**Hand-over note: bench probe sonicator with its own sound enclosure**

I visited a distributor who supplies food and biotech laboratories. Their customers disperse and break up samples with an ultrasonic probe. They complain of the noise and of a bench covered in separate boxes. They want one cabinet holding the power supply, the controls and the chamber, and would take 1,500 a year.

**What it must do**
- Drive the probe at 500 W, for runs of up to 30 minutes in a 30 °C room.
- Stop by itself after a set time or at a set sample temperature.
- Treat 250 to 500 mL in the tall litre beakers that the labs already own (98 mm diameter, 186 mm high), with the tip at least 10 mm under the surface. One beaker goes in the box.
- Let the user set the depth, with up to 1.8 kg of vessel and contents.
- Stay below 75 dB(A) at 1 m, so that people nearby need no ear defenders.

**Where it stands**
- On an island bench, open above. People look across it, so nothing may stand higher than 750 mm, cable included.
- At most 360 mm wide, and 400 mm deep from handle to back, cords and their plugs aside.
- 230 V mains through a detachable IEC 60320 C13 cord. It must pass IEC 61010-1.

**Spills and cleaning**
- A broken beaker with 500 mL in it must wet neither the bench nor the electrics.
- Whatever touches the sample must stand ethanol and a 121 °C autoclave.

**Money and maker**
- Factory cost below 900 euros.
- The maker builds laboratory instruments and has a sheet-metal and turning shop. Tooling money is 120,000 euros in all. Two people with hand tools do the final assembly.

## Design

**What the note asks of me**

The hard limits are 750 mm of height, 360 mm of width and 400 mm of depth. Inside them I need a quiet chamber, a 500 W generator and a vibrating stack whose length physics sets. Two assemblers working about 1,600 hours each give 3,200 / 1,500 = 2.1 hours a unit, so most of the electrics must go in from above, with screws in reach.

**How long the stack is, and what that leaves**

Each section of the stack is about half a wavelength. Sound runs at about 5,050 m/s in a bar of 7075 aluminium or titanium, so at 24 kHz half a wave is 5,050 / (2 × 24,000) = 105 mm. At 20 kHz it would be 126 mm. Three sections would add 63 mm, nearly all my spare height, at a pitch on the edge of hearing. I take 24 kHz.

The converter stands in a collar in the roof, the booster hangs below it, and the probe reaches into the chamber. That leaves a tall empty space around the booster, and the generator goes there, on a partition 135 mm below the roof. The alternatives all cost room:

- Under the chamber, even with my heat sink on its 50 mm side, the 60 mm fan lifts the top of the cord from about 680 to 740 mm. That leaves 10 mm for a second floor and clearances, and puts mains under a wet floor.
- Behind the chamber, the sink's 50 mm takes the depth from 363 to 413 mm, over the limit.
- Beside it, the same 50 mm fits in 360 mm only if the chamber gives up 10 mm of width, and the space around the booster stays empty.

A PVC tube, 63 mm outside, surrounds the booster between partition and collar. It props the collar, keeps fingers from the electrics, and passes through the partition so that drips fall into the chamber.

**The stack**

Four ceramic rings, 45 × 15 × 5 mm, sit between a steel back mass and a 7075 front mass. Ceramic must stay in compression, so an M12 class 12.9 bolt is drawn to 42 kN: over 1,414 mm² that is 30 MPa. Alternate electrodes are live, which leaves both masses at earth. A PTFE sleeve keeps the rings off the bolt.

The front mass has a thin flange near the point of least motion. Two 3 mm rubber rings hold it, each squeezed to 2.4 mm. A threaded ring stops on a shoulder in the can, so the squeeze (20%) doesn't depend on the fitter's hand. The nearest live tag is 4 mm from the can's ledge.

Each step down in diameter raises the stroke. The ideal ratio is that of the areas: (38/22)² = 3 in the booster and (18/7)² = 6.6 in the probe. Long coves instead of sharp steps give away some of this to spare the metal from fatigue. The probe is titanium grade 5, for fatigue strength and for the autoclave, and screws off with two spanners.

**Setting the depth**

I can lower the probe or raise the vessel. A moving converter needs a column above the roof and a sliding joint that leaks noise, so the vessel rises on a scissor jack. A motor would add cost; a knob does the work.

One cross of 85 mm arms lifts only 62 mm. Two stacked crosses lift 124 mm, on 112 mm plates. The load is worst at the bottom, where the arms lie flat: for 20 N the screw pulls 2 × 20 × 83.9 / 13.6 = 247 N. I allow 300 N for the platform's own weight. At a friction of 0.15 that needs about 0.4 N m at the knob, and the M6 × 1 thread holds by itself.

At the top the tip is 23.6 mm above the beaker's inner bottom. 250 mL stands about 37 mm deep, so the tip can go 13 mm under. The rim is then 9 mm below the ceiling. The arms could lift 5 mm more, but in the 4 mm left a 4 mm sensor sheath, bent over the rim, would jam.

**Keeping the noise in**

Weight per area stops sound. The walls are 1.2 mm steel, 9.4 kg/m²; the door is 6 mm acrylic, 7.1 kg/m². A 3 mm door would let through about 6 dB more. Closed-cell foam, 10 mm thick, lines three walls, under a PET facing that can be wiped. The door closes flat on the shell and laps its opening by 2 mm. Detent hinges press it home, so there is no latch: two hinges of 0.7 N m, at 239 mm from the handle, ask for a pull of 5.9 N.

**Steel below, mouldings above**

A fully moulded case would need several large tools. Folded mild steel needs none, and powder coat is cheaper than a stainless chamber. So shell, floor, partition and socket panel are laser-cut, bent, spot-welded and coated. Bends stop short of the corners, and holes keep clear of them. A pressed frame backs the door opening.

The top is different: collar, sloped screen face, bosses and ribs would be many sheet parts. It is one ABS V0 moulding with 3 mm walls and 1° of draft, above a shallow moulded band. The floor is a pan with a 10.8 mm sill at the back and sealed edges; 317.6² × 10.8 mm³ is about a litre.

**Generator and guards**

At 500 W and 0.8 A the stack needs about 625 V. Two MOSFETs chop the rectified mains, a ring transformer steps it up, and a choke tunes it to the ceramic. The output wires inside the cabinet are rated at 3,000 V, the cord to the converter at 1,000 V. A fan blows over the heat sink, and a baffle leads the air round both coils to the vents. Thermostats on the sink (65 °C) and the converter's cap (50 °C) sit in one loop that also runs through the cord, so heat or a pulled plug stops the drive.

I buy the ceramics, display, fan, filtered inlet with fuse and switch, connectors, hinges, sensor and all fasteners.

**Order of assembly**

1. Weld and coat the cabinet, seal the floor, add the feet.
2. Fit band, fan, boards and sink from above, and the lamp from below. Only then clamp the transistors, so that their soldered leads aren't strained. Coils, inlet and guide tube follow.
3. Fit screen and pillars to the head, lower it, and screw it from below.
4. Hang the door, line the side walls, close the rear.
5. Build the jack and the converter on the bench; put them in last. The converter's loose fork lies on the roof, behind the can.

**Check against the note**

The model that follows doesn't have five things asked for below yet: a temperature sensor that reaches 250 mL and stands the autoclave, switches at the door and the can that stop the drive, connectors and a cord for the stack's voltage, a fixed hold for the raised can, and drain holes in the door frame with a seal along the door's lower edge. All of them hold up its release.

- Width 320 mm, depth 363 mm, height about 680 mm at the cord's bend: met, with the door shut.
- 500 W, and 30 minutes in a 30 °C room: both to be tested. The horns must be trimmed on an analyser.
- Stopping by time: to be tested with the control software. By sample temperature: missed in the tall beaker below about 440 mL, and to be tested from there to 500 mL, where the sensor dips in by less than 9 mm. The sensor hangs from the rim, 184 mm above the inner bottom, and its sheath is only 120 mm long. It must hang 170 mm below the rim, 14 mm off the bottom, and bend over it: at 250 mL the ceiling leaves no room for the straight grip. The jack's top stop leaves 9 mm above the rim for the bent 4 mm sheath. Still to be worked out are a bend that doesn't kink the sheath and a clip that fits into the same 9 mm.
- Tip 10 mm under in 250 to 500 mL: met, 13 mm possible at 250 mL.
- Litre beaker: met, with a loose fork. With the jack down there is 149 mm under the tip, so the converter (14 N) must be lifted about 50 mm, out of its collar, while the 186 mm beaker passes. Held there by hand, it could slip and break glass over the other hand. So a fork turned from PVC, slid under the raised can, stands on the roof and carries it 23 mm above; a recess 3 mm deep keeps the can from sliding off. Whoever leaves the fork aside still runs that risk, so it stays open until a hold fixed to the roof, still to be designed, catches the raised can by itself. A deeper chamber would need a longer jack as well.
- Depth set under 1.8 kg: the force is met by calculation, but it is slow, about 45 turns end to end. With the jack down, the knob's lower part stands behind the door frame, 6.6 mm above the floor; turning it there is to be tested.
- 75 dB(A): to be tested. The door has no seal, and no interlock. Opened in a run, it bares a probe that injures fingers, and so does lifting out the converter with its cord plugged in. A switch at the door and one under the can, both in the thermostats' loop, must stop the drive. Where they sit, what works them, how they are wired and what happens if one sticks have still to be worked out.
- 500 mL spill: missed where it hits the door, otherwise to be tested. The pan has room for about a litre, and 500 mL stands 5 mm deep. The sealer is 3 mm high along the walls, which would let the spill into the laps at the sill's ends, so there it rises to the sill's top, 10.8 mm up. The foot screws pass through the floor, so their nuts are closed on top. But water thrown at the door runs down into the frame's recess, whose inner edge stands 12 mm higher, and leaves under the unsealed door. Drain holes at the foot of that edge must lead it back to the pan, and a seal along the door's lower edge must stop what would creep out before it reaches them.
- Ethanol and autoclave: met for probe and beaker, missed for the temperature sensor, which can only be wiped. The longer one must unplug and stand 121 °C, lead and plug included; that plug, and a place for its socket, have still to be found. The acrylic door takes soapy water only.
- C13 cord: met. IEC 61010-1: missed, because the switches at the door and the can are lacking, because GX16 connectors are usually rated at 500 V or less and the stack needs about 625 V, and because the converter's cord is rated at 1,000 V, while a fault can raise the output to 1.6 kV before it is clamped. The rest is to be tested. Both connector pairs and the cord must be rated above 1.6 kV, which may take a larger cap; they have still to be chosen, and the cap and the socket panel fitted to them.
- 900 euros, 120,000 euros of tooling, 2.1 hours: not costed or timed. The hand jack, the mild steel cabinet and keeping the case to two mouldings serve them.

design.py (build123d, millimetres) builds the pieces and their assembly, and ends with product, the parts list, where each made piece names the folder of its shop programs. Its other words: bodies: what moves as one, the first standing still; joins: how the copies of a body hold; joints: a tree, each at 0 in the pose drawn; after: joints that move first; holds_by: the pair that keeps a setting, or hand, or load; loose: taken away before the rest moves; stops: copies that meet at the end of a range; loops: pins that close a linkage; couples: gears, screws, belts and cables; cables: drawn only; order: each copy with the way it comes from, and how far; show: about six seconds of the product at work; comes_out: pulls right out; along: threaded on before the wire is fixed; carries: the load of its use; yearly: how many are made in a year; spec: the ratings, loads, sizes and flows of such a product; harnesses: wires and cables with their ends, holds and runs, cut to length; fills: oil, gas, sand, potting or vacuum in a vessel, not drawn. Part 1 of 3:

FILE: design.py
"""Probe sonicator, 500 W at 24 kHz, with generator and sound chamber in one cabinet."""
from math import asin, cos, degrees, pi, radians, sin, sqrt, tan

from build123d import *


# Cabinet: its front face is y = 0
WIDTH, DEPTH, HEIGHT = 320, 320, 525
SHEET, BEND_R, ROLL_R = 1.2, 1.2, 10
CORNER_R, INSIDE = ROLL_R + SHEET, WIDTH / 2 - SHEET
FOOT_H, FLOOR_Z, DECK_Z, HEAD_Z = 8, 20, 390, 409
AXIS_Y = 135
FEET = [(x, y) for x in (-132, 132) for y in (28, DEPTH - 28)]
FOOT_WEB, LUG_T, WASHER_T = 6, 0.8, {3: 0.4, 4: 0.5}
CLEAR = {3: 3.4, 4: 4.5, 5: 5.5}
CLINCH = {3: (4.2, 6.3, 1.5), 4: (5.4, 7.9, 2)}  # hole, body, height
FOOT_NUT_H, FOOT_NUT_BORE = 9.6, 6
PAN_FLANGE, PAN_EAR, RELIEF = FLOOR_Z - FOOT_H, 14, 1.5
REAR_OPENING, REAR_W, REAR_H = 260, 292, 378
REAR_SCREWS = [(x, z) for x in (-139, 139) for z in (40, 199, 358)]
SEAM_W, SEAM_H = 6, 3
LINER_T, LINER_H, LINER_W, LINER_Y = 10, 344, 254, 181

# Door
DOOR_Z, DOOR_LEFT, DOOR_W, DOOR_H, DOOR_T, DOOR_R, DOOR_OPEN = 193, -125, 242, 330, 6, 12, 87
TAB_OUT, TAB_H, DOOR_LAP = 11, 146, 2
SEAT_W, SEAT_H, SEAT_R, SEAT_DEEP, SEAT_LEDGE, SEAT_T = DOOR_W - 2 * DOOR_LAP, DOOR_H - 2 * DOOR_LAP, 14, 8, 12, 1
SEAT_X = DOOR_LEFT + DOOR_W / 2
SEAT_FLANGE = (SEAT_W + 51, SEAT_H + 18)
HINGE_X, HINGE_Y, HINGE_H, LEAF_W, KNUCKLE_D, LEAF_HOLE = -129, -12, 36, 18, 10, 12
HINGE_ZS, LEAF_HOLES = (-120, 120), (-13, 13)
HINGE_SCREWS = [z + dz for z in HINGE_ZS for dz in LEAF_HOLES]
HANDLE_X, HANDLE_SPAN, HANDLE_RISE, HANDLE_R, HANDLE_BAR = 110, 120, 28, 16, (9, 14, 4)
HANDLE_TAP = (4, 0.7, 9.5)

# Band, head and screen
WALL, ROOF_R, BAND_INSET = 3, 4, 5.5
DRAFT = 1  # the moulded sides lean in
HEAD_H, BAND_H = HEIGHT - HEAD_Z, HEAD_Z - DECK_Z
BAND_WINDOW, LIP_PLAY, LIP_LEAD = 272, 0.8, 1.5
SLOPE, BROW_Z, FACET_Z, FACET_W, FACET_FLARE, SCREEN_X = 55, 82, 58, 130, 38, 60
OVERLAY, VIEW, GLASS, FILM, RECESS = (116, 62), (82, 44), (86, 48), 0.5, 0.6
BADGE, BADGE_X, BADGE_Z = (82, 36), -88, 41
WELL_DEEP, WELL_HOLE, SPIGOT_L, PAD_T = 29, 50, 8, 2
GUIDE_D, GUIDE_BORE, PILOT_D, PILOT_L = 63, 57, 60, 4
GUIDE_L = HEIGHT - WELL_DEEP - WALL - DECK_Z
NOTCH_W, NOTCH_H = 250, 98
FORK_XS, FORK_Z = (-90, 0, 90), NOTCH_H + 1
PILLARS, PILLAR_L = [(x, y) for x in (-142, 142) for y in (60, 280)], 120
SCREEN_DEEP, SCREEN_W = 13, 104
SCREEN_HOLES = [(x, y) for x in (-47, 47) for y in (-19, 19)]
BRACKET_Z, BRACKET_HOLES = HEAD_H - 13, [(SCREEN_X + x, y) for y in (81, 63) for x in (-35, 35)]

# Converter: z = 0 at the mouth of the can
CAN_D, CAN_H, CAN_Z = 75, 120, HEIGHT - WELL_DEEP + PAD_T
LIFT_FORK_D, LIFT_FORK_LIP, LIFT_FORK_Y = 100, 3, 245
LOCK_THREAD, LOCK_PITCH, LOCK_T, LOCK_BORE, LOCK_SEAT, LOCK_PINS = 68, 1, 8, 50, 9, 59
CAN_BORE, CAN_NECK, LEDGE_T, NODE_BORE, CAP_D, CAP_T = 68, 56, 1.5, 62, 70, 8
ORING_BORE, CORD, SQUEEZED, NODE_D, NODE_T, NODE_STEP = 55, 3, 2.4, 60.5, 3, 1.6
NODE_Z = LOCK_SEAT + SQUEEZED
LEDGE_Z, STACK_Z = NODE_Z + NODE_T + SQUEEZED, NODE_Z + 2 * NODE_T
PIEZO_D, PIEZO_BORE, PIEZO_T, PIEZOS, SHIM_T, TAG_R, TAG_HOLE = 45, 15, 5, 4, 0.3, 25, 1.5
STACK_H = PIEZOS * (PIEZO_T + SHIM_T)
BACK_T, BOLT_HOLE, SLEEVE_D, SLEEVE_BORE, SLEEVE_L = 14, 12.5, 14.6, 12.2, STACK_H - 0.4
BOLT_SINK = 14  # clears the fillet under the bolt's head
CAP_HOLE, CAP_RECESS, CAP_WEB, CAP_EARTH, CAP_GUARD, CAP_TAP = 16.25, 28, 4, (0, 24), (-8, -24), (3, 0.5, 5)
CAP_SCREWS, RIM_TAP, CAN_EARTH, SUNK_D, SUNK = (30, 210), (3, 0.5, 7), (150, CAN_H - 24), 6.7, 0.2
FRONT_BASE, FRONT_COVE, FRONT_NOSE, FRONT_D = 12, 26, 18, 34
FRONT_L = STACK_Z - NODE_Z + FRONT_BASE + FRONT_COVE + FRONT_NOSE
BOOSTER_D, BOOSTER_L, BOOSTER_BODY, BOOSTER_COVE, NECK_D, COLLAR_D, COLLAR_L = 38, 114, 68, 16, 22, 28, 10
PROBE_D, PROBE_L, PROBE_BODY, PROBE_COVE, SHANK_D, TIP_D, TIP_L = 18, 120, 70, 16, 7, 10, 5
BOOSTER_GROOVE, PROBE_GROOVE = (36, 52, 54), (17, 55, 57)  # root, from, to
BOOSTER_Z = STACK_Z - FRONT_L - BOOSTER_L
STUD_D, STUD_L, PROBE_PITCH, PROBE_STUD = 10, 25, 1, 14  # M10 stud, and M10 x 1 on the probe
BOLT_TAP, STUD_TAP, PROBE_TAP = (12, 1.75, 23), (STUD_D, 1.5, 15), (STUD_D, PROBE_PITCH, PROBE_STUD + 2)  # size, pitch, depth
FRONT_FLATS, BOOSTER_FLATS, PROBE_FLATS = (32, 9, 12), (36, 88, 14), (16, 96, 14)  # across, middle, length
GX_THREAD, GX_FLANGE, GX_BACK, GX_PINS, PLUG_L = 16, 1.5, 8, 13, 35  # GX16 connector, M16 x 1

# Jack and beaker
PLATE, RAIL_L, RAIL_X, RAIL_H, ROD_UP = 112, 106, 46, 17, 9.8
ARM_L, ARM_W, ARM_T, ARM_X, ARM_PLAY, RIVET_D = 85, 12.5, 2.5, 33, 0.2, 4
OUTER_X = ARM_X + ARM_T + ARM_PLAY
TIER, SPAN_LOW, SPAN_HIGH = 47.5, 83.9, 39.2
SPAN, RISE = sqrt(ARM_L**2 - TIER**2), degrees(asin(TIER / ARM_L))
ROD_Y, ROD_Z = AXIS_Y - SPAN_LOW / 2, FLOOR_Z + SHEET + ROD_UP
BAR_Z = ROD_Z + TIER
TABLE_Z = 2 * BAR_Z - FLOOR_Z
ROD_D, ROD_PLAIN, ROD_SHOULDER, ROD_END, PIN_D = 6, 26, RAIL_X - 0.4, RAIL_X + 3, 4
BAR_D, BAR_FLATS, BAR_THREAD, BAR_SHOULDER, BAR_END = 14, (12, 0, 14), 5, OUTER_X + ARM_T + ARM_PLAY, 47.5
SCREW_D, SCREW_PITCH, SCREW_HOLE, SCREW_L, SCREW_THREAD, SCREW_POINT, CLIP_D, CLIP_T = 6, 1, 6.1, 99, 69, 4, 4, 0.7
CLIP_Z = -BAR_FLATS[0] - 0.2 - CLIP_T
CLIP_GROOVE, BAR_RELIEF = (CLIP_D, CLIP_Z, CLIP_Z + CLIP_T + 0.05), (3.9, BAR_SHOULDER, BAR_SHOULDER + 1.2)
STEM_D, STEM_L, STEM_IN, CROSS_PIN, CROSS_PIN_Z = 9, 48, 14, 2, 41
KNOB_D, KNOB_T, HUB_D, HUB_L, LOBES, KNOB_CAP = 36, 14, 18, 14, 7, 26
KNOB_PIN_Z, KNOB_PIN_HOLE = CROSS_PIN_Z - STEM_L + STEM_IN, 2.05
MAT_D, MAT_T = 90, 1
BEAKER_D, BEAKER_H, BEAKER_WALL, HEEL_R, FLARE, SPOUT_L, TICK_R, TICK_DEEP = 98, 186, 2, 12, 3, 14, 1, 0.2
TICK_ZS = [BEAKER_WALL + 1 + n * 100e3 / (pi * (BEAKER_D / 2 - BEAKER_WALL) ** 2) for n in range(2, 11)]  # 200 to 1000 mL
BEAKER_AT = (-9, AXIS_Y - 9, TABLE_Z + MAT_T)

# Generator, in the cabinet's x and y
BOARD_T, BOARD_HOLE, STANDOFF_L = 1.6, 3.2, 10
BOARD_Z = DECK_Z - SHEET + STANDOFF_L
POWER_AT, POWER_SIZE = (-133, 55), (100, 220)
POWER_HOLES = [(5, 5), (95, 5), (5, 75), (95, 75), (5, 215), (86, 215)]
DOUBLER_HOLES = [(26, 165), (26, 153)]
CONTROL_AT, CONTROL_SIZE = (45, 160), (80, 70)
CONTROL_HOLES = [(x, y) for x in (5, CONTROL_SIZE[0] - 5) for y in (5, CONTROL_SIZE[1] - 5)]
STANDOFFS = [(at[0] + x, at[1] + y) for at, holes in ((POWER_AT, POWER_HOLES), (CONTROL_AT, CONTROL_HOLES)) for x, y in holes]
SINK_X, SINK_Y, SINK_L, SINK_W, SINK_SPINE, SINK_LEG, SINK_LIFT = -40, 175, 105, 50, 6, (11, 19), 15
FINS, FIN_T, FIN_PITCH, SINK_TAP = 6, 3, 12, (4, 0.7, 10)
SINK_FEET = [(sum(SINK_LEG) / 2, y) for y in (15, SINK_L - 15)]
SINK_GUARD, GUARD_TAP, GUARD_L = (SINK_SPINE / 2, 40, SINK_LIFT + (FINS - 1) * FIN_PITCH + FIN_T), (3, 0.5, 6), 19
FET_YS, FET_Z, FET_T, FET_PAD, FET_LEAD, FET_PITCH = (25, 60), 40, 5, 0.3, 2.4, 5.45  # TO-247
FET_BAR, FET_SCREW = (12, 51, 2, 3), (0, sum(FET_YS) / 2, 34.5)
FET_PADS = [(SINK_X - FET_PAD - FET_LEAD - POWER_AT[0], SINK_Y + y - POWER_AT[1]) for y in FET_YS]
COILS, CORE_D, CORE_BORE, CORE_H, BUILD, CLAMP_D = [(12, 60), (92, 75)], 63, 38, 25, 1.6, 60
COIL_H = CORE_H + 4 * BUILD
PANEL_Y, PANEL_W, PANEL_H, PANEL_FOOT = 310, 266, 126, 16
BAFFLE_X, BAFFLE_L, BAFFLE_H = 24, 136, 130
FAN_AT, FAN, FAN_T = (-10, 446), 60, 15
FAN_SCREWS = [(FAN_AT[0] + x, FAN_AT[1] + z) for x in (-25, 25) for z in (-25, 25)]
INLET_AT, INLET_CUT, INLET_DEEP, INLET_SCREWS, ROCKER_X = (-90, 475), (48, 28), 45, (-20, 20), 16  # IEC 60320 C14
INLET_TABS, ROCKER_THROW = {"L": (15, -5), "N": (0, -5), "PE": (-15, -5)}, 24
OUTLET_AT, VENTS_AT = (95, 482), (80, 442)
EARTH_STUDS = [(-55, 455), (40, 482)]
GROMMET_AT, LAMP_AT, LAMP_SCREWS = (120, 135), (70, 262), (-40, 40)
SENSOR_AT, SENSOR_GRIP, SENSOR_L = (90, 44, 255), 20, 120
HOOK_Z, HOOK_OFF, HOOK_T, HOLDER_H = -5, 7, 0.4, 22

CUT = Mode.SUBTRACT
DOWN, FRONT, BACK, RIGHT, LEFT = (180, 0, 0), (90, 0, 0), (-90, 0, 0), (0, 90, 0), (0, -90, 0)  # where a piece's z points
LEAN = tan(radians(DRAFT))
SLOPE_NORMAL = (0, -sin(radians(SLOPE)), cos(radians(SLOPE)))
FACET_RISE = (HEAD_H - FACET_Z) / 2
SCALE_SIDE = Plane((0, 0, 0), (0, -1, 0), (-1, 0, 0))
BROW = Plane((0, BROW_Z * LEAN, BROW_Z), (1, 0, 0), SLOPE_NORMAL)
FACET = Plane((SCREEN_X, FACET_Z * LEAN + FACET_RISE / tan(radians(SLOPE)), FACET_Z + FACET_RISE), (1, 0, 0), SLOPE_NORMAL)
PANE = FACET.offset(-RECESS)


# ---- Features, added to the part that is being built

def barrel(d, z0, z1, mode=Mode.ADD, at=((0, 0),)):
    with Locations(*[(x, y, (z0 + z1) / 2) for x, y in at]):
        Cylinder(d / 2, z1 - z0, mode=mode)


def cone(d0, d1, z0, z1, mode=Mode.ADD, at=((0, 0),)):
    with Locations(*[(x, y, (z0 + z1) / 2) for x, y in at]):
        Cone(d0 / 2, d1 / 2, z1 - z0, mode=mode)


def block(w, h, z0, z1, mode=Mode.ADD, at=((0, 0),)):
    with Locations(*[(x, y, (z0 + z1) / 2) for x, y in at]):
        Box(w, h, z1 - z0, mode=mode)


def groove(d, root, z0, z1):
    barrel(d + 1, z0, z1, CUT)
    barrel(root, z0, z1)


def flats(across, middle, length):
    block(50, 10, middle - length / 2, middle + length / 2, CUT, [(0, s * (across / 2 + 5)) for s in (-1, 1)])


def tapped(place, d, pitch, depth):
    """A blind thread along the place's z, drilled three pitches deeper."""
    with Locations(place):
        barrel(d, 0, depth, CUT)
        barrel(d - pitch, 0, depth + 3 * pitch, CUT)


def radial(turn, z, r):
    """A place on a round of radius r, with its z pointing out."""
    return Rot(0, 0, turn) * Location((r, 0, z), RIGHT)


def rim(part, z):
    """The largest circle at that height."""
    return part.edges().filter_by(GeomType.CIRCLE).filter_by_position(Axis.Z, z - 0.01, z + 0.01).sort_by(SortBy.RADIUS)[-1]


def ring(d, bore, t):
    with BuildPart() as p:
        barrel(d, 0, t)
        if bore:
            barrel(bore, 0, t, CUT)
    return p.part


def slab(w, h, r, t):
    with BuildPart() as p:
        with BuildSketch():
            RectangleRounded(w, h, r)
        extrude(amount=t)
    return p.part


def angle(foot, upright, length):
    """Bent sheet along y, its heel on the y axis, foot toward +x and upright toward +z."""
    with BuildPart() as p:
        with BuildSketch(Plane.XZ) as s:
            Polygon((0, 0), (foot, 0), (foot, SHEET), (SHEET, SHEET), (SHEET, upright), (0, upright), align=None)
            fillet(s.vertices().sort_by_distance((SHEET, SHEET, 0))[0], BEND_R)
            fillet(s.vertices().sort_by_distance((0, 0, 0))[0], BEND_R + SHEET)
        extrude(amount=length / 2, both=True)
    return p.part


# ---- Cabinet

def make_shell():
    with BuildPart() as p:
        with BuildSketch(Plane.XY.offset(FOOT_H)):
            with Locations((0, DEPTH / 2)):
                RectangleRounded(WIDTH, DEPTH, CORNER_R)
                RectangleRounded(WIDTH - 2 * SHEET, DEPTH - 2 * SHEET, ROLL_R, mode=CUT)
            with Locations((0, DEPTH)):
                Rectangle(REAR_OPENING, 10, mode=CUT)
        extrude(amount=DECK_Z - FOOT_H)
        with BuildSketch(Plane.XZ):
            with Locations((SEAT_X, DOOR_Z)):
                RectangleRounded(SEAT_W, SEAT_H, SEAT_R)
            with Locations(*[(HINGE_X - LEAF_HOLE, DOOR_Z + z) for z in HINGE_SCREWS]):
                Circle(CLEAR[4] / 2)
        with BuildSketch(Plane.XZ.offset(SHEET - DEPTH)):
            with Locations(*REAR_SCREWS):
                Circle(CLINCH[4][0] / 2)
        extrude(amount=-SHEET, mode=CUT)
    return p.part


def seat_form(skin, flange=SEAT_FLANGE):
    """All that lies in front of the door seat's face (skin 0) or of its back (skin SEAT_T)."""
    with BuildPart() as p:
        with BuildSketch(Plane.XY.offset(skin)):
            RectangleRounded(*flange, 6)
        extrude(amount=-20)
        with BuildSketch(Plane.XY.offset(skin)):
            RectangleRounded(SEAT_W + 2 * skin, SEAT_H + 2 * skin, SEAT_R + skin)
        extrude(amount=SEAT_DEEP - SHEET)
        fillet(p.faces().filter_by(Plane.XY).sort_by(Axis.Z)[1].inner_wires()[0].edges(), 3 * SEAT_T - skin)
        fillet(p.edges().group_by(Axis.Z)[-1], 2 * SEAT_T + skin)
    return p.part


def make_door_seat():
    with BuildPart() as p:
        add(seat_form(SEAT_T))
        add(seat_form(0), mode=CUT)
        with BuildSketch():
            RectangleRounded(SEAT_W - 2 * SEAT_LEDGE, SEAT_H - 2 * SEAT_LEDGE, DOOR_R)
            with Locations(*[(HINGE_X - LEAF_HOLE - SEAT_X, z) for z in HINGE_SCREWS]):
                Circle(CLEAR[5] / 2)
        extrude(amount=2 * SEAT_DEEP, mode=CUT)
    return p.part


def pan(holes, sill=False):
    """A sheet that fills the shell, with flanges turned down for spot welds; as a sill, the rear one stands up."""
    flange = 2 * (INSIDE - PAN_EAR)
    with BuildPart() as p:
        with BuildSketch():
            with Locations((0, DEPTH / 2)):
                RectangleRounded(2 * INSIDE - 0.4, 2 * INSIDE - 0.4, ROLL_R)
                with PolarLocations(INSIDE, 4):
                    Rectangle(8, flange + 2 * RELIEF, mode=CUT)
        extrude(amount=-SHEET)
        edge = angle(5, PAN_FLANGE, flange)
        down, up = Rot(0, 180, 0) * edge, Location((0, 0, -SHEET), 180) * edge
        for n, side in enumerate((down, up if sill else down, down, down)):
            add(Location((0, DEPTH / 2, 0), 90 * n) * Pos(INSIDE, 0) * side)
        for d, places in holes:
            barrel(d, -SHEET, 0, CUT, places)
    return p.part


def make_floor():
    return pan([(CLINCH[4][0], FEET)], sill=True)


def make_floor_seal():
    with BuildPart() as p:
        with BuildSketch(Plane((0, DEPTH / 2, -SHEET))):
            RectangleRounded(2 * INSIDE, 2 * INSIDE, ROLL_R)
            RectangleRounded(2 * (INSIDE - SEAM_W), 2 * (INSIDE - SEAM_W), ROLL_R - SEAM_W, mode=CUT)
        extrude(amount=SHEET + SEAM_H)
        # at the sill's ends it rises to the sill's top
        block(SEAM_W, SEAM_W, 0, PAN_FLANGE - SHEET, at=[(s * (INSIDE - PAN_EAR), DEPTH - SHEET - SEAM_W / 2) for s in (-1, 1)])
        add(make_floor(), mode=CUT)
        block(2 * (INSIDE - PAN_EAR), 2 * SHEET, -SHEET, SEAM_H, CUT, [(0, DEPTH - SHEET)])
        block(2 * (INSIDE - PAN_EAR), 2 * SEAM_W, -SHEET, 0, CUT, [(0, DEPTH - SHEET)])
        add(Location((SEAT_X, SHEET, DOOR_Z - FLOOR_Z), BACK) * slab(*SEAT_FLANGE, 6, SEAT_T), mode=CUT)
    return p.part


def make_partition():
    return pan([(PILOT_D + 0.4, [(0, AXIS_Y)]), (CLEAR[4], PILLARS + [(SINK_X + x, SINK_Y + y) for x, y in SINK_FEET]),
                (CLINCH[3][0], STANDOFFS + [(LAMP_AT[0] + x, LAMP_AT[1]) for x in LAMP_SCREWS]),
                (5, COILS), (8, [GROMMET_AT]), (12, [LAMP_AT])])


def make_rear_panel():
    with BuildPart() as p:
        with BuildSketch():
            with Locations((0, (FOOT_H + DECK_Z) / 2)):
                RectangleRounded(REAR_W, REAR_H, 3)
            with Locations(*REAR_SCREWS):
                Circle(CLEAR[5] / 2, mode=CUT)
        extrude(amount=SHEET)
    return p.part


def make_socket_panel():
    with BuildPart() as p:
        add(Rot(0, 0, -90) * angle(PANEL_FOOT, PANEL_H, PANEL_W))
        with BuildSketch(Plane((0, 0, -DECK_Z), (1, 0, 0), (0, -1, 0))):
            with Locations(INLET_AT):
                Rectangle(*INLET_CUT)
                with Locations(*[(0, z) for z in INLET_SCREWS]):
                    Circle(CLINCH[3][0] / 2)
            with Locations(OUTLET_AT):
                Circle(GX_THREAD / 2 + 0.15)
            with Locations(*EARTH_STUDS):
                Circle(2)
            with Locations(*FAN_SCREWS):
                Circle(CLEAR[4] / 2)
            for x in range(-24, 25, 6):  # fan grille
                with Locations((FAN_AT[0] + x, FAN_AT[1])):
                    SlotOverall(2 * round(sqrt(28**2 - x**2)), 4, rotation=90)
            with Locations(VENTS_AT), GridLocations(7, 0, 11, 1):
                SlotOverall(48, 4, rotation=90)
        extrude(amount=SHEET, mode=CUT)
    return p.part


def make_baffle():  # sends the fan's air forward, round both coils and back to the vents
    with BuildPart() as p:
        add(angle(12, BAFFLE_H, BAFFLE_L))
        block(30, 2 * (PANEL_FOOT + 2), 0, 40, CUT, [(0, -BAFFLE_L / 2)])
    return p.part


def make_sensor_holder():  # a blade that the sensor is clipped to, as to a beaker's rim
    return angle(INSIDE - SENSOR_AT[0] + 8, 20, HOLDER_H)


def make_liner():  # closed-cell foam
    return slab(LINER_W, LINER_H, 3, LINER_T)


def make_facing():  # the chamber's smooth, wipeable wall
    return slab(LINER_W, LINER_H, 3, FILM)


def make_foot():  # without its moulded-in washer
    high = FLOOR_Z - SHEET
    with BuildPart() as p:
        cone(28, 24, 0, high)
        fillet(rim(p, high), 2)
        barrel(CLEAR[4], 0, high, CUT)
        barrel(10, FOOT_WEB, high, CUT)
    return p.part


def band_form(inset, z0, z1):
    with BuildPart() as p:
        with BuildSketch(Plane((0, DEPTH / 2, z1))):
            RectangleRounded(WIDTH - 2 * inset, DEPTH - 2 * inset, CORNER_R + WALL - inset)
        extrude(amount=z0 - z1, taper=DRAFT)
    return p.part


def make_band():
    top = BAND_H + WALL + LIP_LEAD
    with BuildPart() as p:
        add(band_form(BAND_INSET, 0, BAND_H))
        add(band_form(WALL + LIP_PLAY, BAND_H, BAND_H + WALL))  # lip that centres the head
        extrude(p.faces().sort_by(Axis.Z)[-1], LIP_LEAD, taper=45)
        add(band_form(BAND_INSET + WALL, WALL, top), mode=CUT)
        window = band_form(BAND_INSET + WALL, 0, top) & Box(BAND_WINDOW, 2 * DEPTH, 4 * WALL, mode=Mode.PRIVATE)
        add(window, mode=CUT)
        barrel(CLEAR[4], 0, WALL, CUT, PILLARS)
    return p.part


def head_form(inset):
    """The head as a solid, that far under its skin."""
    with BuildPart() as p:
        with BuildSketch(Plane((0, DEPTH / 2, 0))):
            RectangleRounded(WIDTH - 2 * inset, DEPTH - 2 * inset, CORNER_R - inset)
        extrude(amount=HEAD_H - inset, taper=DRAFT)
        fillet(p.edges().group_by(Axis.Z)[-1], ROOF_R - inset)
        split(bisect_by=BROW.offset(-inset), keep=Keep.BOTTOM)
        if not inset:
            fillet(p.faces().filter_by(BROW)[0].edges(), 2)
        with BuildSketch(FACET.offset(-inset)):
            Rectangle(FACET_W + inset, 2 * HEAD_H)
        extrude(amount=20, taper=-FACET_FLARE, mode=CUT)
    return p.part


def head_notch():
    """The opening at the back for the socket panel."""
    with BuildPart() as p:
        with BuildSketch(Plane.XZ.offset(-DEPTH)) as s:
            Trapezoid(NOTCH_W, NOTCH_H, 87, align=(Align.CENTER, Align.MIN))
            fillet(s.vertices().group_by(Axis.Y)[-1], 6)
        extrude(amount=10)
    return p.part


def fork():
    """A rib under the roof that takes the socket panel's top edge, against the push and pull of plugs"""
    roof = HEAD_H - WALL
    with BuildPart() as p:
        with BuildSketch(Plane((0, PANEL_Y - 2, roof))):
            Rectangle(2, 17)
        extrude(amount=FORK_Z - roof, taper=DRAFT)
        with BuildSketch(Plane.YZ), Locations((PANEL_Y - SHEET / 2, FORK_Z)):
            Polygon((-3.5, 0), (3.5, 0), (1, 6), (0.8, 10), (-0.8, 10), (-1, 6), align=None)
        extrude(amount=2, both=True, mode=CUT)
    return p.part


def make_head():
    roof, well, axis = HEAD_H - WALL, HEAD_H - WELL_DEEP, [(0, AXIS_Y)]
    boss, spigot = WALL + PILLAR_L - BAND_H, GUIDE_BORE - 0.4
    with BuildPart() as p:
        add(head_form(0))
        add(head_form(WALL), mode=CUT)
        add(head_notch(), mode=CUT)
        cone(CAN_D + 2 * WALL + 0.4, CAN_D + 2 * WALL + 1, well - WALL, roof, at=axis)  # the converter's collar
        cone(spigot - 3, spigot, well - WALL - SPIGOT_L, well - WALL, at=axis)
        cone(CAN_D + 0.4, CAN_D + 1, well, HEAD_H, CUT, axis)
        cone(WELL_HOLE + 0.5, WELL_HOLE, well - WALL - SPIGOT_L, well, CUT, axis)
        cone(9.6, 10, boss, roof, at=PILLARS)
        barrel(5, boss, roof, CUT, PILLARS)
        with Locations(*[(x, 0) for x in FORK_XS]):
            add(fork())
        cone(6, 6.4, BRACKET_Z, roof, at=BRACKET_HOLES)
        cone(2.4, 2.2, BRACKET_Z, roof, CUT, BRACKET_HOLES)
        with BuildSketch(PANE):  # recess for the overlay
            RectangleRounded(OVERLAY[0] + 0.6, OVERLAY[1] + 0.6, 5.3)
        extrude(amount=2 * RECESS, taper=-SLOPE - 3, mode=CUT)
        with BuildSketch(FACET):
            Rectangle(GLASS[0] + 1, GLASS[1] + 1)
        extrude(amount=-WALL, mode=CUT)
    return p.part


def make_badge():
    return slab(*BADGE, 2, FILM)


def make_overlay():
    with BuildPart() as p:
        with BuildSketch():
            RectangleRounded(*OVERLAY, 5)
            RectangleRounded(*VIEW, 1, mode=CUT)
        extrude(amount=FILM)
    return p.part


def make_screen():
    with BuildPart() as p:
        block(*GLASS, -4, 0)
        block(SCREEN_W, GLASS[1] + 6, -9, -4)
        block(12.5, 6, -16, -9)
        barrel(6, -SCREEN_DEEP, -9, at=SCREEN_HOLES)
        barrel(3, -SCREEN_DEEP, -6, CUT, SCREEN_HOLES)
    return p.part


def make_screen_bracket():
    back = PANE.offset(-SCREEN_DEEP)
    toe = back.from_local_coords((0, -26))
    knee, tail = toe.Y + (BRACKET_Z - toe.Z) / tan(radians(SLOPE)), BRACKET_HOLES[0][1] + 8
    under, crook = toe - back.z_dir * SHEET, (knee + SHEET * tan(radians(SLOPE / 2)), BRACKET_Z - SHEET)
    with BuildPart() as p:
        with BuildSketch(Plane.YZ.offset(SCREEN_X)) as s:
            Polygon((under.Y, under.Z), crook, (tail, crook[1]), (tail, BRACKET_Z), (knee, BRACKET_Z), (toe.Y, toe.Z), align=None)
            fillet(s.vertices().sort_by_distance((*crook, 0))[0], BEND_R)
            fillet(s.vertices().sort_by_distance((knee, BRACKET_Z, 0))[0], BEND_R + SHEET)
        extrude(amount=SCREEN_W / 2, both=True)
        barrel(CLEAR[3], BRACKET_Z - SHEET, BRACKET_Z, CUT, BRACKET_HOLES)
        with BuildSketch(back):
            RectangleRounded(60, 30, 4)
            with Locations(*SCREEN_HOLES):
                Circle(CLEAR[3] / 2)
        extrude(amount=-SHEET, mode=CUT)
    return p.part


def make_guide_tube():  # props the collar, and keeps fingers and spray from the generator
    with BuildPart() as p:
        barrel(GUIDE_D, 0, GUIDE_L)
        barrel(PILOT_D, -PILOT_L, 0)  # passes the partition, so that drips fall into the chamber
        barrel(GUIDE_BORE, -PILOT_L, GUIDE_L, CUT)
    return p.part


def make_collar_pad():
    return ring(CAN_D, WELL_HOLE + 2, PAD_T)


def make_lift_fork():  # stands on the roof and carries the raised can while a tall beaker passes under the tip
    seat = CAN_Z + TIP_CLEAR - HEIGHT
    with BuildPart() as p:
        with BuildSketch():
            Circle(LIFT_FORK_D / 2)
            with Locations((0, LIFT_FORK_D / 2)):
                SlotCenterToCenter(LIFT_FORK_D, WELL_HOLE, rotation=90, mode=CUT)
        extrude(amount=seat + LIFT_FORK_LIP)
        barrel(CAN_D + 1, seat, seat + LIFT_FORK_LIP, CUT)
    return p.part


# ---- Door

def make_door():
    edge = DOOR_LEFT + DOOR_W
    with BuildPart() as p:
        with BuildSketch() as s:
            with Locations((edge - DOOR_W / 2, 0)):
                RectangleRounded(DOOR_W, DOOR_H, DOOR_R)
            with Locations((edge, 0)):
                RectangleRounded(2 * TAB_OUT, TAB_H, TAB_OUT - 3)
            fillet([s.vertices().sort_by_distance((edge, y, 0))[0] for y in (-TAB_H / 2, TAB_H / 2)], 2)
            with Locations(*[(HINGE_X + LEAF_HOLE, z) for z in HINGE_SCREWS], *[(HANDLE_X, s * HANDLE_SPAN / 2) for s in (-1, 1)]):
                Circle(CLEAR[4] / 2, mode=CUT)
        extrude(amount=DOOR_T)
    return p.part


def make_handle():
    half = HANDLE_SPAN / 2
    with BuildPart() as p:
        with BuildLine(Plane.XZ) as path:
            FilletPolyline((-half, 0), (-half, HANDLE_RISE), (half, HANDLE_RISE), (half, 0), radius=HANDLE_R)
        with BuildSketch(Plane((-half, 0, 0))):
            RectangleRounded(*HANDLE_BAR)
        sweep(path=path.line)
        for x in (-half, half):
            tapped(Pos(x, 0), *HANDLE_TAP)
    return p.part


def hinge_leaf(side, thick, knuckles):
    """Half of a detent hinge about z, tapped M4 from behind."""
    with BuildPart() as p:
        block(LEAF_W - 1.5, thick, -HINGE_H / 2, HINGE_H / 2, at=[(side * (LEAF_W + 1.5) / 2, thick / 2)])
        fillet(p.edges().filter_by(Axis.Y), 2)
        barrel(KNUCKLE_D + 0.4, -HINGE_H / 2, HINGE_H / 2, CUT)
        for z0, z1 in knuckles:
            barrel(KNUCKLE_D, z0, z1)
            block(7, KNUCKLE_D / 2 - 0.5, z0, z1, at=[(side * 3.5, KNUCKLE_D / 4 - 0.25)])
        barrel(4, -HINGE_H / 2, HINGE_H / 2, Mode.ADD if side < 0 else CUT)
        with Locations(Location((side * LEAF_HOLE, thick, 0), FRONT)):
            barrel(4, 0, thick - 0.8, CUT, [(0, z) for z in LEAF_HOLES])
    return p.part


def make_fixed_leaf():
    return hinge_leaf(-1, -HINGE_Y, [(-HINGE_H / 2, -9), (9, HINGE_H / 2)])


def make_door_leaf():
    return hinge_leaf(1, -HINGE_Y - DOOR_T, [(-9, 9)])


# ---- Converter, booster and probe: half a wave each

def can_turning():
    with BuildPart() as p:
        barrel(CAN_D, 0, CAN_H)
        chamfer([rim(p, 0), rim(p, CAN_H)], 0.5)
        barrel(CAN_NECK, 0, CAN_H, CUT)
        barrel(NODE_BORE, 0, LEDGE_Z, CUT)
        barrel(LOCK_THREAD, 0, LOCK_SEAT, CUT)
        barrel(LOCK_THREAD + 0.4, LOCK_SEAT - 2, LOCK_SEAT, CUT)  # thread relief
        barrel(CAN_BORE, LEDGE_Z + LEDGE_T, CAN_H, CUT)
        barrel(CAP_D, CAN_H - CAP_T, CAN_H, CUT)
    return p.part


def can_holes():
    """Two for the cap and one for the earth screw"""
    return [*(radial(turn, CAN_H - CAP_T / 2, CAN_D / 2) for turn in CAP_SCREWS), radial(*CAN_EARTH, CAN_D / 2)]


def make_can():
    with BuildPart() as p:
        add(can_turning())
        with Locations(*can_holes()):
            CounterSinkHole(CLEAR[3] / 2, SUNK_D / 2 + SUNK, 5, 90)
    return p.part


def make_cap():
    with BuildPart() as p:
        barrel(CAP_D - 0.15, 0, CAP_T)
        chamfer(rim(p, 0), 0.6)
        barrel(CAP_HOLE, 0, CAP_T, CUT)
        barrel(CAP_RECESS, 0, CAP_T - CAP_WEB, CUT)
        for at in (CAP_EARTH, CAP_GUARD):
            tapped(Pos(*at), *CAP_TAP)
        for turn in CAP_SCREWS:
            tapped(radial(turn, CAP_T / 2, CAP_D / 2) * Rot(*DOWN), *RIM_TAP)
    return p.part


def make_lock_ring():
    with BuildPart() as p:
        barrel(LOCK_THREAD, 0, LOCK_T)
        chamfer(rim(p, LOCK_T), 0.7)
        barrel(LOCK_BORE, 0, LOCK_T, CUT)
        barrel(4, 0, 4, CUT, [(-LOCK_PINS / 2, 0), (LOCK_PINS / 2, 0)])  # for a pin spanner
    return p.part


def horn(d, length, body, cove, nose):
    """A body of d that runs down through a cove into a thinner nose, which ends at z = 0."""
    with BuildPart() as p:
        with BuildSketch(Plane.XZ):
            with BuildLine():
                shoulder, throat = (d / 2, length - body), (nose / 2, length - body - cove)
                Polyline(throat, (nose / 2, 0), (0, 0), (0, length), (d / 2, length), shoulder)
                TangentArc(throat, shoulder, tangent=(0, 1))
            make_face()
        revolve(axis=Axis.Z)
    return p.part


def make_front_mass():
    with BuildPart() as p:
        add(horn(PIEZO_D, FRONT_L, FRONT_L - FRONT_COVE - FRONT_NOSE, FRONT_COVE, FRONT_D))
        barrel(NODE_D, FRONT_L - 2 * NODE_T, FRONT_L - NODE_T)  # flange at the node
        barrel(ORING_BORE, FRONT_L - 2 * NODE_T - NODE_STEP, FRONT_L - NODE_T + NODE_STEP)  # seats on which the rubber rings centre it
        flats(*FRONT_FLATS)
        tapped(Location((0, 0, FRONT_L), DOWN), *BOLT_TAP)
        tapped(Pos(), *STUD_TAP)
    return p.part


def make_booster():
    with BuildPart() as p:
        add(horn(BOOSTER_D, BOOSTER_L, BOOSTER_BODY, BOOSTER_COVE, NECK_D))
        barrel(COLLAR_D, 0, COLLAR_L)
        cone(COLLAR_D, NECK_D, COLLAR_L, COLLAR_L + 4)
        chamfer([rim(p, 0), rim(p, BOOSTER_L)], 1)
        groove(BOOSTER_D, *BOOSTER_GROOVE)
        flats(*BOOSTER_FLATS)
        tapped(Location((0, 0, BOOSTER_L), DOWN), *STUD_TAP)
        tapped(Pos(), *PROBE_TAP)
    return p.part


def make_probe():
    with BuildPart() as p:
        add(horn(PROBE_D, PROBE_L, PROBE_BODY, PROBE_COVE, SHANK_D))
        barrel(TIP_D, 0, TIP_L)
        cone(TIP_D, SHANK_D, TIP_L, TIP_L + 2)
        barrel(STUD_D, PROBE_L, PROBE_L + PROBE_STUD)
        chamfer([rim(p, 0), rim(p, PROBE_L + PROBE_STUD)], 0.7)
        groove(STUD_D, STUD_D - 1.5, PROBE_L, PROBE_L + 2)
        groove(PROBE_D, *PROBE_GROOVE)
        flats(*PROBE_FLATS)
    return p.part


def make_piezo_ring():
    return ring(PIEZO_D, PIEZO_BORE, PIEZO_T)


def make_electrode():
    with BuildPart() as p:
        with BuildSketch():
            Circle(PIEZO_D / 2)
            SlotCenterPoint((TAG_R - 3, 0), (TAG_R, 0), 4)
            Circle(PIEZO_BORE / 2, mode=CUT)
            with Locations((TAG_R, 0)):
                Circle(TAG_HOLE / 2, mode=CUT)
        extrude(amount=SHIM_T)
    return p.part


def make_back_mass():
    with BuildPart() as p:
        barrel(PIEZO_D, 0, BACK_T)
        chamfer(rim(p, BACK_T), 1)
        with Locations((0, 0, BACK_T)):
            CounterSinkHole(BOLT_HOLE / 2, BOLT_SINK / 2, BACK_T, 90)
    return p.part


def make_bolt_sleeve():
    return ring(SLEEVE_D, SLEEVE_BORE, SLEEVE_L)


def make_socket():  # without its contacts
    with BuildPart() as p:
        barrel(GX_THREAD, -GX_BACK, GX_FLANGE + 6)
        barrel(19, 0, GX_FLANGE)
        barrel(12.2, 0, GX_FLANGE + 6, CUT)
        with PolarLocations(3.5, 4):
            barrel(2, -GX_PINS, -GX_BACK)
    return p.part


def make_plug():
    with BuildPart() as p:
        barrel(21, 0, 8)
        with PolarLocations(10.7, 24):
            barrel(1.2, 1, 7, CUT)
        barrel(GX_THREAD, 0, 6.5, CUT)
        barrel(12, 0, PLUG_L)
        barrel(14.5, 8, 23)
        barrel(16, 23, 26)
        barrel(16, 29, PLUG_L - 1)
        fillet([rim(p, 29), rim(p, PLUG_L - 1)], 1.5)
        with Locations(Location((0, 0, 31.5), FRONT)):  # screws of the cord grip
            barrel(3.5, -7, 7, at=[(-5.5, 0), (5.5, 0)])
    return p.part


# ---- Jack and beaker

def make_jack_plate():
    return slab(PLATE, PLATE, 5, SHEET)


def rail(way):
    """The pivot hole is at one end; the ends of the slot stop the jack."""
    with BuildPart() as p:
        add(angle(PLATE / 2 - RAIL_X, RAIL_H, RAIL_L))
        with BuildSketch(Plane.YZ):
            with Locations((-way * SPAN_LOW / 2, ROD_UP)):
                Circle((PIN_D + ARM_PLAY) / 2)
            with Locations((way * SPAN_HIGH / 2, ROD_UP)):
                SlotCenterToCenter(SPAN_LOW - SPAN_HIGH - ARM_PLAY, PIN_D + ARM_PLAY)
        extrude(amount=SHEET, mode=CUT)
    return p.part


def make_right_rail():
    return rail(1)


def make_left_rail():
    return rail(-1)


def make_arm():
    with BuildPart() as p:
        with BuildSketch():
            SlotCenterToCenter(ARM_L, ARM_W)
            Circle((RIVET_D + ARM_PLAY) / 2, mode=CUT)
            with GridLocations(ARM_L, 0, 2, 1):
                Circle((ROD_D + ARM_PLAY) / 2, mode=CUT)
        extrude(amount=ARM_T)
    return p.part


def make_cross_rod():
    with BuildPart() as p:
        barrel(ROD_D, 0, ROD_SHOULDER)
        barrel(PIN_D, 0, ROD_END)
        chamfer([rim(p, ROD_SHOULDER), rim(p, ROD_END)], 0.4)
        mirror(about=Plane.XY)
    return p.part


def screw_bar(hole):
    with BuildPart() as p:
        barrel(BAR_D, 0, ARM_X - 0.1)
        barrel(ROD_D, 0, BAR_SHOULDER)
        barrel(BAR_THREAD, 0, BAR_END)
        chamfer([rim(p, ARM_X - 0.1), rim(p, BAR_END)], 0.5)
        groove(BAR_THREAD, *BAR_RELIEF)
        mirror(about=Plane.XY)
        Cylinder(hole / 2, 2 * BAR_D, rotation=FRONT, mode=CUT)
    return p.part


def make_thrust_bar():
    with BuildPart() as p:
        add(screw_bar(SCREW_HOLE))
        flats(*BAR_FLATS)
    return p.part


def make_nut_bar():
    return screw_bar(SCREW_D)


def cross_hole(z, d=CROSS_PIN):
    with Locations((0, 0, z)):
        Cylinder(d / 2, KNOB_D, rotation=FRONT, mode=CUT)


def make_lead_screw():
    with BuildPart() as p:
        barrel(SCREW_D, SCREW_POINT - SCREW_L, STEM_L)
        chamfer([rim(p, SCREW_POINT - SCREW_L), rim(p, STEM_L)], 0.6)
        barrel(SCREW_D - 2, -SCREW_L, 0)
        groove(SCREW_D, *CLIP_GROOVE)
        cross_hole(CROSS_PIN_Z)
    return p.part


def make_stem():  # carries the screw's pull onto the thrust bar
    with BuildPart() as p:
        add(ring(STEM_D, SCREW_HOLE, STEM_L))
        cross_hole(CROSS_PIN_Z)
    return p.part


def knob_moulding():
    top = HUB_L + KNOB_T
    with BuildPart() as p:
        with BuildSketch(Plane.XY.offset(HUB_L)) as s:
            Circle(KNOB_D / 2)
            with PolarLocations(KNOB_D / 2 + 3, LOBES):
                Circle(5.5, mode=CUT)
            fillet(s.vertices(), 2)
        extrude(amount=KNOB_T, taper=DRAFT)
        fillet(p.edges().group_by(Axis.Z)[-1], 1)
        cone(HUB_D, HUB_D + 1, 0, HUB_L)
        cone(STEM_D + 0.4, STEM_D + 0.1, 0, STEM_IN, CUT)
        barrel(KNOB_CAP + 0.4, top - FILM, top, CUT)
    return p.part


def make_knob():
    with BuildPart() as p:
        add(knob_moulding())
        cross_hole(KNOB_PIN_Z, KNOB_PIN_HOLE)
    return p.part


def make_knob_cap():
    return ring(KNOB_CAP, 0, FILM)


def make_mat():
    return ring(MAT_D, 0, MAT_T)


def beaker_form(inset):
    r, lip = BEAKER_D / 2 - inset, BEAKER_H - BEAKER_WALL
    with BuildPart() as p:
        with BuildSketch(SCALE_SIDE) as s:
            Polygon((0, inset), (r, inset), (r, lip - 2 * FLARE), (r + FLARE, lip), (0, lip), align=None)
            fillet(s.vertices().sort_by_distance((r, inset, 0))[0], HEEL_R - inset)
        revolve(axis=Axis.Z)
        for z, x in ((lip - SPOUT_L, 11), (lip, 2)):  # spout
            with BuildSketch(Plane((x - BEAKER_D / 2, 0, z))):
                Circle(10 - inset)
        loft()
        extrude(p.faces().sort_by(Axis.Z)[-1], BEAKER_WALL)  # rim
    return p.part


def beaker_outside():
    with BuildPart() as p:
        add(beaker_form(0))
        for n, z in enumerate(TICK_ZS):
            with BuildSketch(SCALE_SIDE), Locations((BEAKER_D / 2 + TICK_R - TICK_DEEP, z)):
                Circle(TICK_R)
            revolve(axis=Axis.Z, revolution_arc=18 if n % 2 else 27, mode=CUT)
    return p.part


def make_beaker():  # tall form, 1000 mL
    with BuildPart() as p:
        add(beaker_outside())
        add(beaker_form(BEAKER_WALL), mode=CUT)
    return p.part


# ---- Generator

def board(size, holes):
    with BuildPart() as p:
        with BuildSketch():
            Rectangle(*size, align=Align.MIN)
            with Locations(*holes):
                Circle(BOARD_HOLE / 2, mode=CUT)
        extrude(amount=BOARD_T)
    return p.part


def make_power_board():
    with BuildPart() as p:
        add(board(POWER_SIZE, POWER_HOLES))
        barrel(1.5, 0, BOARD_T, CUT, DOUBLER_HOLES + [(x, y + k * FET_PITCH) for x, y in FET_PADS for k in (-1, 0, 1)])
    return p.part


def make_control_board():
    return board(CONTROL_SIZE, CONTROL_HOLES)


def sink_section():
    with BuildSketch() as s:
        with Locations((0, SINK_LIFT)):
            Rectangle(SINK_SPINE, (FINS - 1) * FIN_PITCH + FIN_T, align=Align.MIN)
        with Locations(*[(0, SINK_LIFT + n * FIN_PITCH) for n in range(FINS)]):
            Rectangle(SINK_W, FIN_T, align=Align.MIN)
        with Locations((SINK_LEG[0], 0)):
            Rectangle(SINK_LEG[1] - SINK_LEG[0], SINK_LIFT, align=Align.MIN)
    return s.sketch


def make_heat_sink():
    with BuildPart() as p:
        extrude(Plane.XZ * sink_section(), SINK_L, dir=(0, 1, 0))
        for x, y in SINK_FEET:
            tapped(Pos(x, y), *SINK_TAP)
        tapped(Location(SINK_GUARD, DOWN), *GUARD_TAP)
        with Locations(Location(FET_SCREW, RIGHT)):
            barrel(3, 0, SINK_SPINE, CUT)
    return p.part


def make_transistor():
    """TO-247 with its back on z = 0, its screw hole at the origin and its leads toward -x."""
    reach = DECK_Z + FET_Z - BOARD_Z + 1.5
    with BuildPart() as p:
        block(21, 16, 0, FET_T, at=[(-4.5, 0)])
        block(reach - 10, 1.1, FET_LEAD - 0.3, FET_LEAD + 0.3, at=[(-reach / 2 - 5, k * FET_PITCH) for k in (-1, 0, 1)])
        barrel(3.6, 0, 5, CUT)
    return p.part


def make_thermal_pad():
    with BuildPart() as p:
        block(35, 25, 0, FET_PAD, at=[(-7.5, 0)])
    return p.part


def make_transistor_clamp():
    with BuildPart() as p:
        add(slab(*FET_BAR))
        barrel(CLEAR[3], 0, FET_BAR[3], CUT)
    return p.part


def make_thermostat():
    with BuildPart() as p:
        block(8, 7, 0, LUG_T)
        block(GUARD_L - 4, 7, 0, 4, at=[(GUARD_L / 2 + 2, 0)])
        barrel(3.2, 0, LUG_T, CUT)
    return p.part


def toroid(layer):
    """The ring core (layer 0), or the room out to that layer of wire."""
    grow = layer * BUILD
    with BuildPart() as p:
        with BuildSketch(Plane.XZ), Locations(((CORE_D + CORE_BORE) / 4, 0)):
            RectangleRounded((CORE_D - CORE_BORE) / 2 + 2 * grow, CORE_H + 2 * grow, 1.5 + grow)
        revolve(axis=Axis.Z)
    return p.part


def winding(under, over):
    with BuildPart() as p:
        add(toroid(over))
        add(toroid(under), mode=CUT)
        block(10, 2, -CORE_H / 3, CORE_H / 3, CUT, [(-CORE_D / 2, 0)])  # gap between first and last turn
    return p.part


def make_core():
    return toroid(0)


def make_primary():
    return winding(0, 1)


def make_secondary():
    return winding(1, 2)


def make_choke_winding():
    return winding(0, 2)


def make_coil_pad():
    return ring(CORE_D + 4, 6, PAD_T)


def make_coil_clamp():
    return ring(CLAMP_D, CLEAR[5], SHEET)


def make_fan():  # frame and rotor as one
    with BuildPart() as p:
        add(slab(FAN, FAN, 4, FAN_T))
        barrel(FAN - 3, 0, FAN_T, CUT)
        barrel(26, 0, FAN_T - 1)
        with PolarLocations(20, 4, 45):
            block(20, 3, 0, 2)
        with Locations((0, 0, 8)), PolarLocations(19, 7):
            Box(16, 13, 1, rotation=(40, 0, 0))
        barrel(4.3, 0, FAN_T, CUT, [(x - FAN_AT[0], z - FAN_AT[1]) for x, z in FAN_SCREWS])
    return p.part


def make_inlet():  # its loose C13 mains cord is left off
    with BuildPart() as p:
        add(slab(INLET_CUT[0] + 8, 50, 6, 3))
        block(INLET_CUT[0] - 0.5, INLET_CUT[1] - 0.5, -INLET_DEEP, 0)
        block(16.5, 24.5, -14, 3, CUT, [(-13, 0)])
        block(4, 2, -14, -1, at=[(-11, -7), (-11, 7)])
        block(4, 2, -14, 2, at=[(-15, 0)])
        block(9, 24, 3, 4, at=[(2.5, 0)])  # fuse drawer
        block(11, 20, -6, 3, CUT, [(ROCKER_X, 0)])
        block(6.3, 0.8, -INLET_DEEP - 8, -INLET_DEEP, at=INLET_TABS.values())
        barrel(CLEAR[3], 0, 3, CUT, [(0, y) for y in INLET_SCREWS])
    return p.part


def make_rocker():
    with BuildPart() as p:
        with BuildSketch(Plane.YZ):
            Polygon((-8.5, -3), (8.5, -3), (8.5, 4.5), (0, 3), (-8.5, 4.5), align=None)
        extrude(amount=5.5, both=True)
    return p.part

def make_lamp():
    with BuildPart() as p:
        add(slab(92, 20, 3, 2))
        block(66, 16, 2, 7)
        block(6, 4.5, -6, 0)
        barrel(CLEAR[3], 0, 2, CUT, [(x, 0) for x in LAMP_SCREWS])
    return p.part


def make_sensor():
    with BuildPart() as p:
        barrel(7, 0, SENSOR_GRIP)
        barrel(4, -SENSOR_L, 0)
        fillet(rim(p, -SENSOR_L), 1.5)
    return p.part


def make_sensor_clip():
    """Spring strip that slides on the sheath and hooks over a rim at z = 0."""
    top, pinch = HOOK_T / 2, HOOK_OFF + SHEET + HOOK_T / 2
    with BuildPart() as p:
        with BuildLine(Plane.YZ) as path:
            FilletPolyline((HOOK_OFF, -15), (-5, -15), (-5, top), (15, top), (pinch, -13), (pinch, -17), (pinch + 3, -21), radius=1.8)
        with BuildSketch(Plane.XZ.offset(-HOOK_OFF)), Locations((0, -15)):
            Rectangle(10, HOOK_T)
        sweep(path=path.line)
        barrel(4, -16, 1, CUT)
    return p.part


def make_grommet():
    with BuildPart() as p:
        barrel(11, -SHEET - 2, 2)
        groove(11, 8, -SHEET, 0)
        barrel(2.7, -SHEET - 2, 2, CUT)  # grips the 3 mm lead
    return p.part


# ---- Standard parts

def pan_screw(d, length):
    head, high = {2.9: (5.5, 2.4), 3: (5.6, 2.4), 4: (8, 3.1)}[d]
    with BuildPart() as p:
        barrel(head, 0, high)
        fillet(rim(p, high), high / 2)
        barrel(d, -length, 0)
        with PolarLocations(0, 2, angular_range=180):
            block(d, d / 5, high / 2, high, CUT)
    return p.part


def sunk_screw(length):
    with BuildPart() as p:
        cone(3, SUNK_D, (3 - SUNK_D) / 2, 0)
        barrel(3, -length, 0)
        add(Pos(0, 0, -1.3) * hexagon(2, 1.3), mode=CUT)
    return p.part


def hexagon(across, high, bore=0):
    with BuildPart() as p:
        with BuildSketch():
            RegularPolygon(across / 2, 6, major_radius=False)
            if bore:
                Circle(bore / 2, mode=CUT)
        extrude(amount=high)
    return p.part


def lock_nut(d):
    across, body, high = {4: (7, 3.2, 5), 5: (8, 4.7, 6.2)}[d]
    with BuildPart() as p:
        add(hexagon(across, body, d))
        add(ring(across - 0.5, d, high))
    return p.part


def make_centre_bolt():
    with BuildPart() as p:
        barrel(18, 0, 12)
        barrel(12, -55, 0)
        add(Pos(0, 0, 6) * hexagon(10, 6), mode=CUT)
    return p.part


def clinch_nut(d):
    hole, body, high = CLINCH[d]
    with BuildPart() as p:
        barrel(body, 0, high)
        barrel(hole, -0.9, 0)
        barrel(d, -0.9, high, CUT)
    return p.part


def make_foot_nut():  # closed on top, so that a spill can't run down the screw
    hole, body, _ = CLINCH[4]
    with BuildPart() as p:
        barrel(body, 0, FOOT_NUT_H)
        barrel(hole, -0.9, 0)
        barrel(4, -0.9, FOOT_NUT_BORE, CUT)
    return p.part


def make_pillar():
    with BuildPart() as p:
        add(hexagon(7, PILLAR_L))
        barrel(4, PILLAR_L, PILLAR_L + 6)
        barrel(4, 0, 10, CUT)
    return p.part


def make_rivet():
    with BuildPart() as p:
        barrel(RIVET_D, -GRIP, 0)
        cone(7, 3, 0, 2.2)
        cone(3, 7, -GRIP - 2.2, -GRIP)
    return p.part


def make_insert():
    with BuildPart() as p:
        barrel(5, -8, 0)
        barrel(4, -8, 0, CUT)
    return p.part


def make_horn_stud():
    with BuildPart() as p:
        barrel(STUD_D, -STUD_L, 0)
        add(Pos(0, 0, -5) * hexagon(5, 5), mode=CUT)
    return p.part


def make_e_clip():
    with BuildPart() as p:
        add(ring(9, CLIP_D, CLIP_T))
        block(6, CLIP_D - 0.8, 0, CLIP_T, CUT, [(3, 0)])
    return p.part


# ---- Places

HEAD = Pos(0, 0, HEAD_Z)
SCREEN = HEAD * PANE.location
LINERS = [*(Plane((s * INSIDE, LINER_Y, FLOOR_Z + SEAM_H + LINER_H / 2), (0, 1, 0), (-s, 0, 0)).location for s in (-1, 1)),
          Location((0, DEPTH, FLOOR_Z + PAN_FLANGE + LINER_H / 2), FRONT)]
HINGE = Pos(HINGE_X, HINGE_Y, DOOR_Z)
SWUNG = HINGE * Rot(0, 0, -DOOR_OPEN)
DOOR = SWUNG * Location((-HINGE_X, -HINGE_Y, 0), FRONT)
CONVERTER = Pos(0, AXIS_Y, CAN_Z)
ELECTRODES = [CONVERTER * Pos(0, 0, STACK_Z + n * (PIEZO_T + SHIM_T) + PIEZO_T) * Rot(0, 0, a) for n, a in enumerate((-20, 220, 20, 260))]
SOCKETS = [CONVERTER * Pos(0, 0, CAN_H), Location((OUTLET_AT[0], PANEL_Y, OUTLET_AT[1]), BACK)]
INLET = Location((INLET_AT[0], PANEL_Y, INLET_AT[1]), BACK)
EARTHS = [Location((x, PANEL_Y, z), FRONT) for x, z in EARTH_STUDS]
CAP_LUG = CONVERTER * Location((*CAP_EARTH, CAN_H - CAP_T - LUG_T), DOWN)
CAN_LUG = CONVERTER * radial(*CAN_EARTH, CAN_BORE / 2 - LUG_T) * Rot(*DOWN)
CAN_SCREWS = [CONVERTER * place * Pos(0, 0, -SUNK) for place in can_holes()]
SINK = Pos(SINK_X, SINK_Y, DECK_Z)
FET_CLAMP = SINK * Location(FET_SCREW, LEFT) * Pos(0, 0, FET_PAD + FET_T)
GUARDS = {"Cap": CONVERTER * Location((*CAP_GUARD, CAN_H - CAP_T), DOWN), "Sink": SINK * Location(SINK_GUARD, -90)}
HOOK = Pos(*SENSOR_AT) * Pos(0, 0, HOOK_Z)
HOLDER = Plane((INSIDE, SENSOR_AT[1] + HOOK_OFF + SHEET, SENSOR_AT[2] + HOOK_Z - HOLDER_H / 2), (-1, 0, 0), (0, -1, 0)).location
FETS = [SINK * Location((0, y, FET_Z), LEFT) for y in FET_YS]
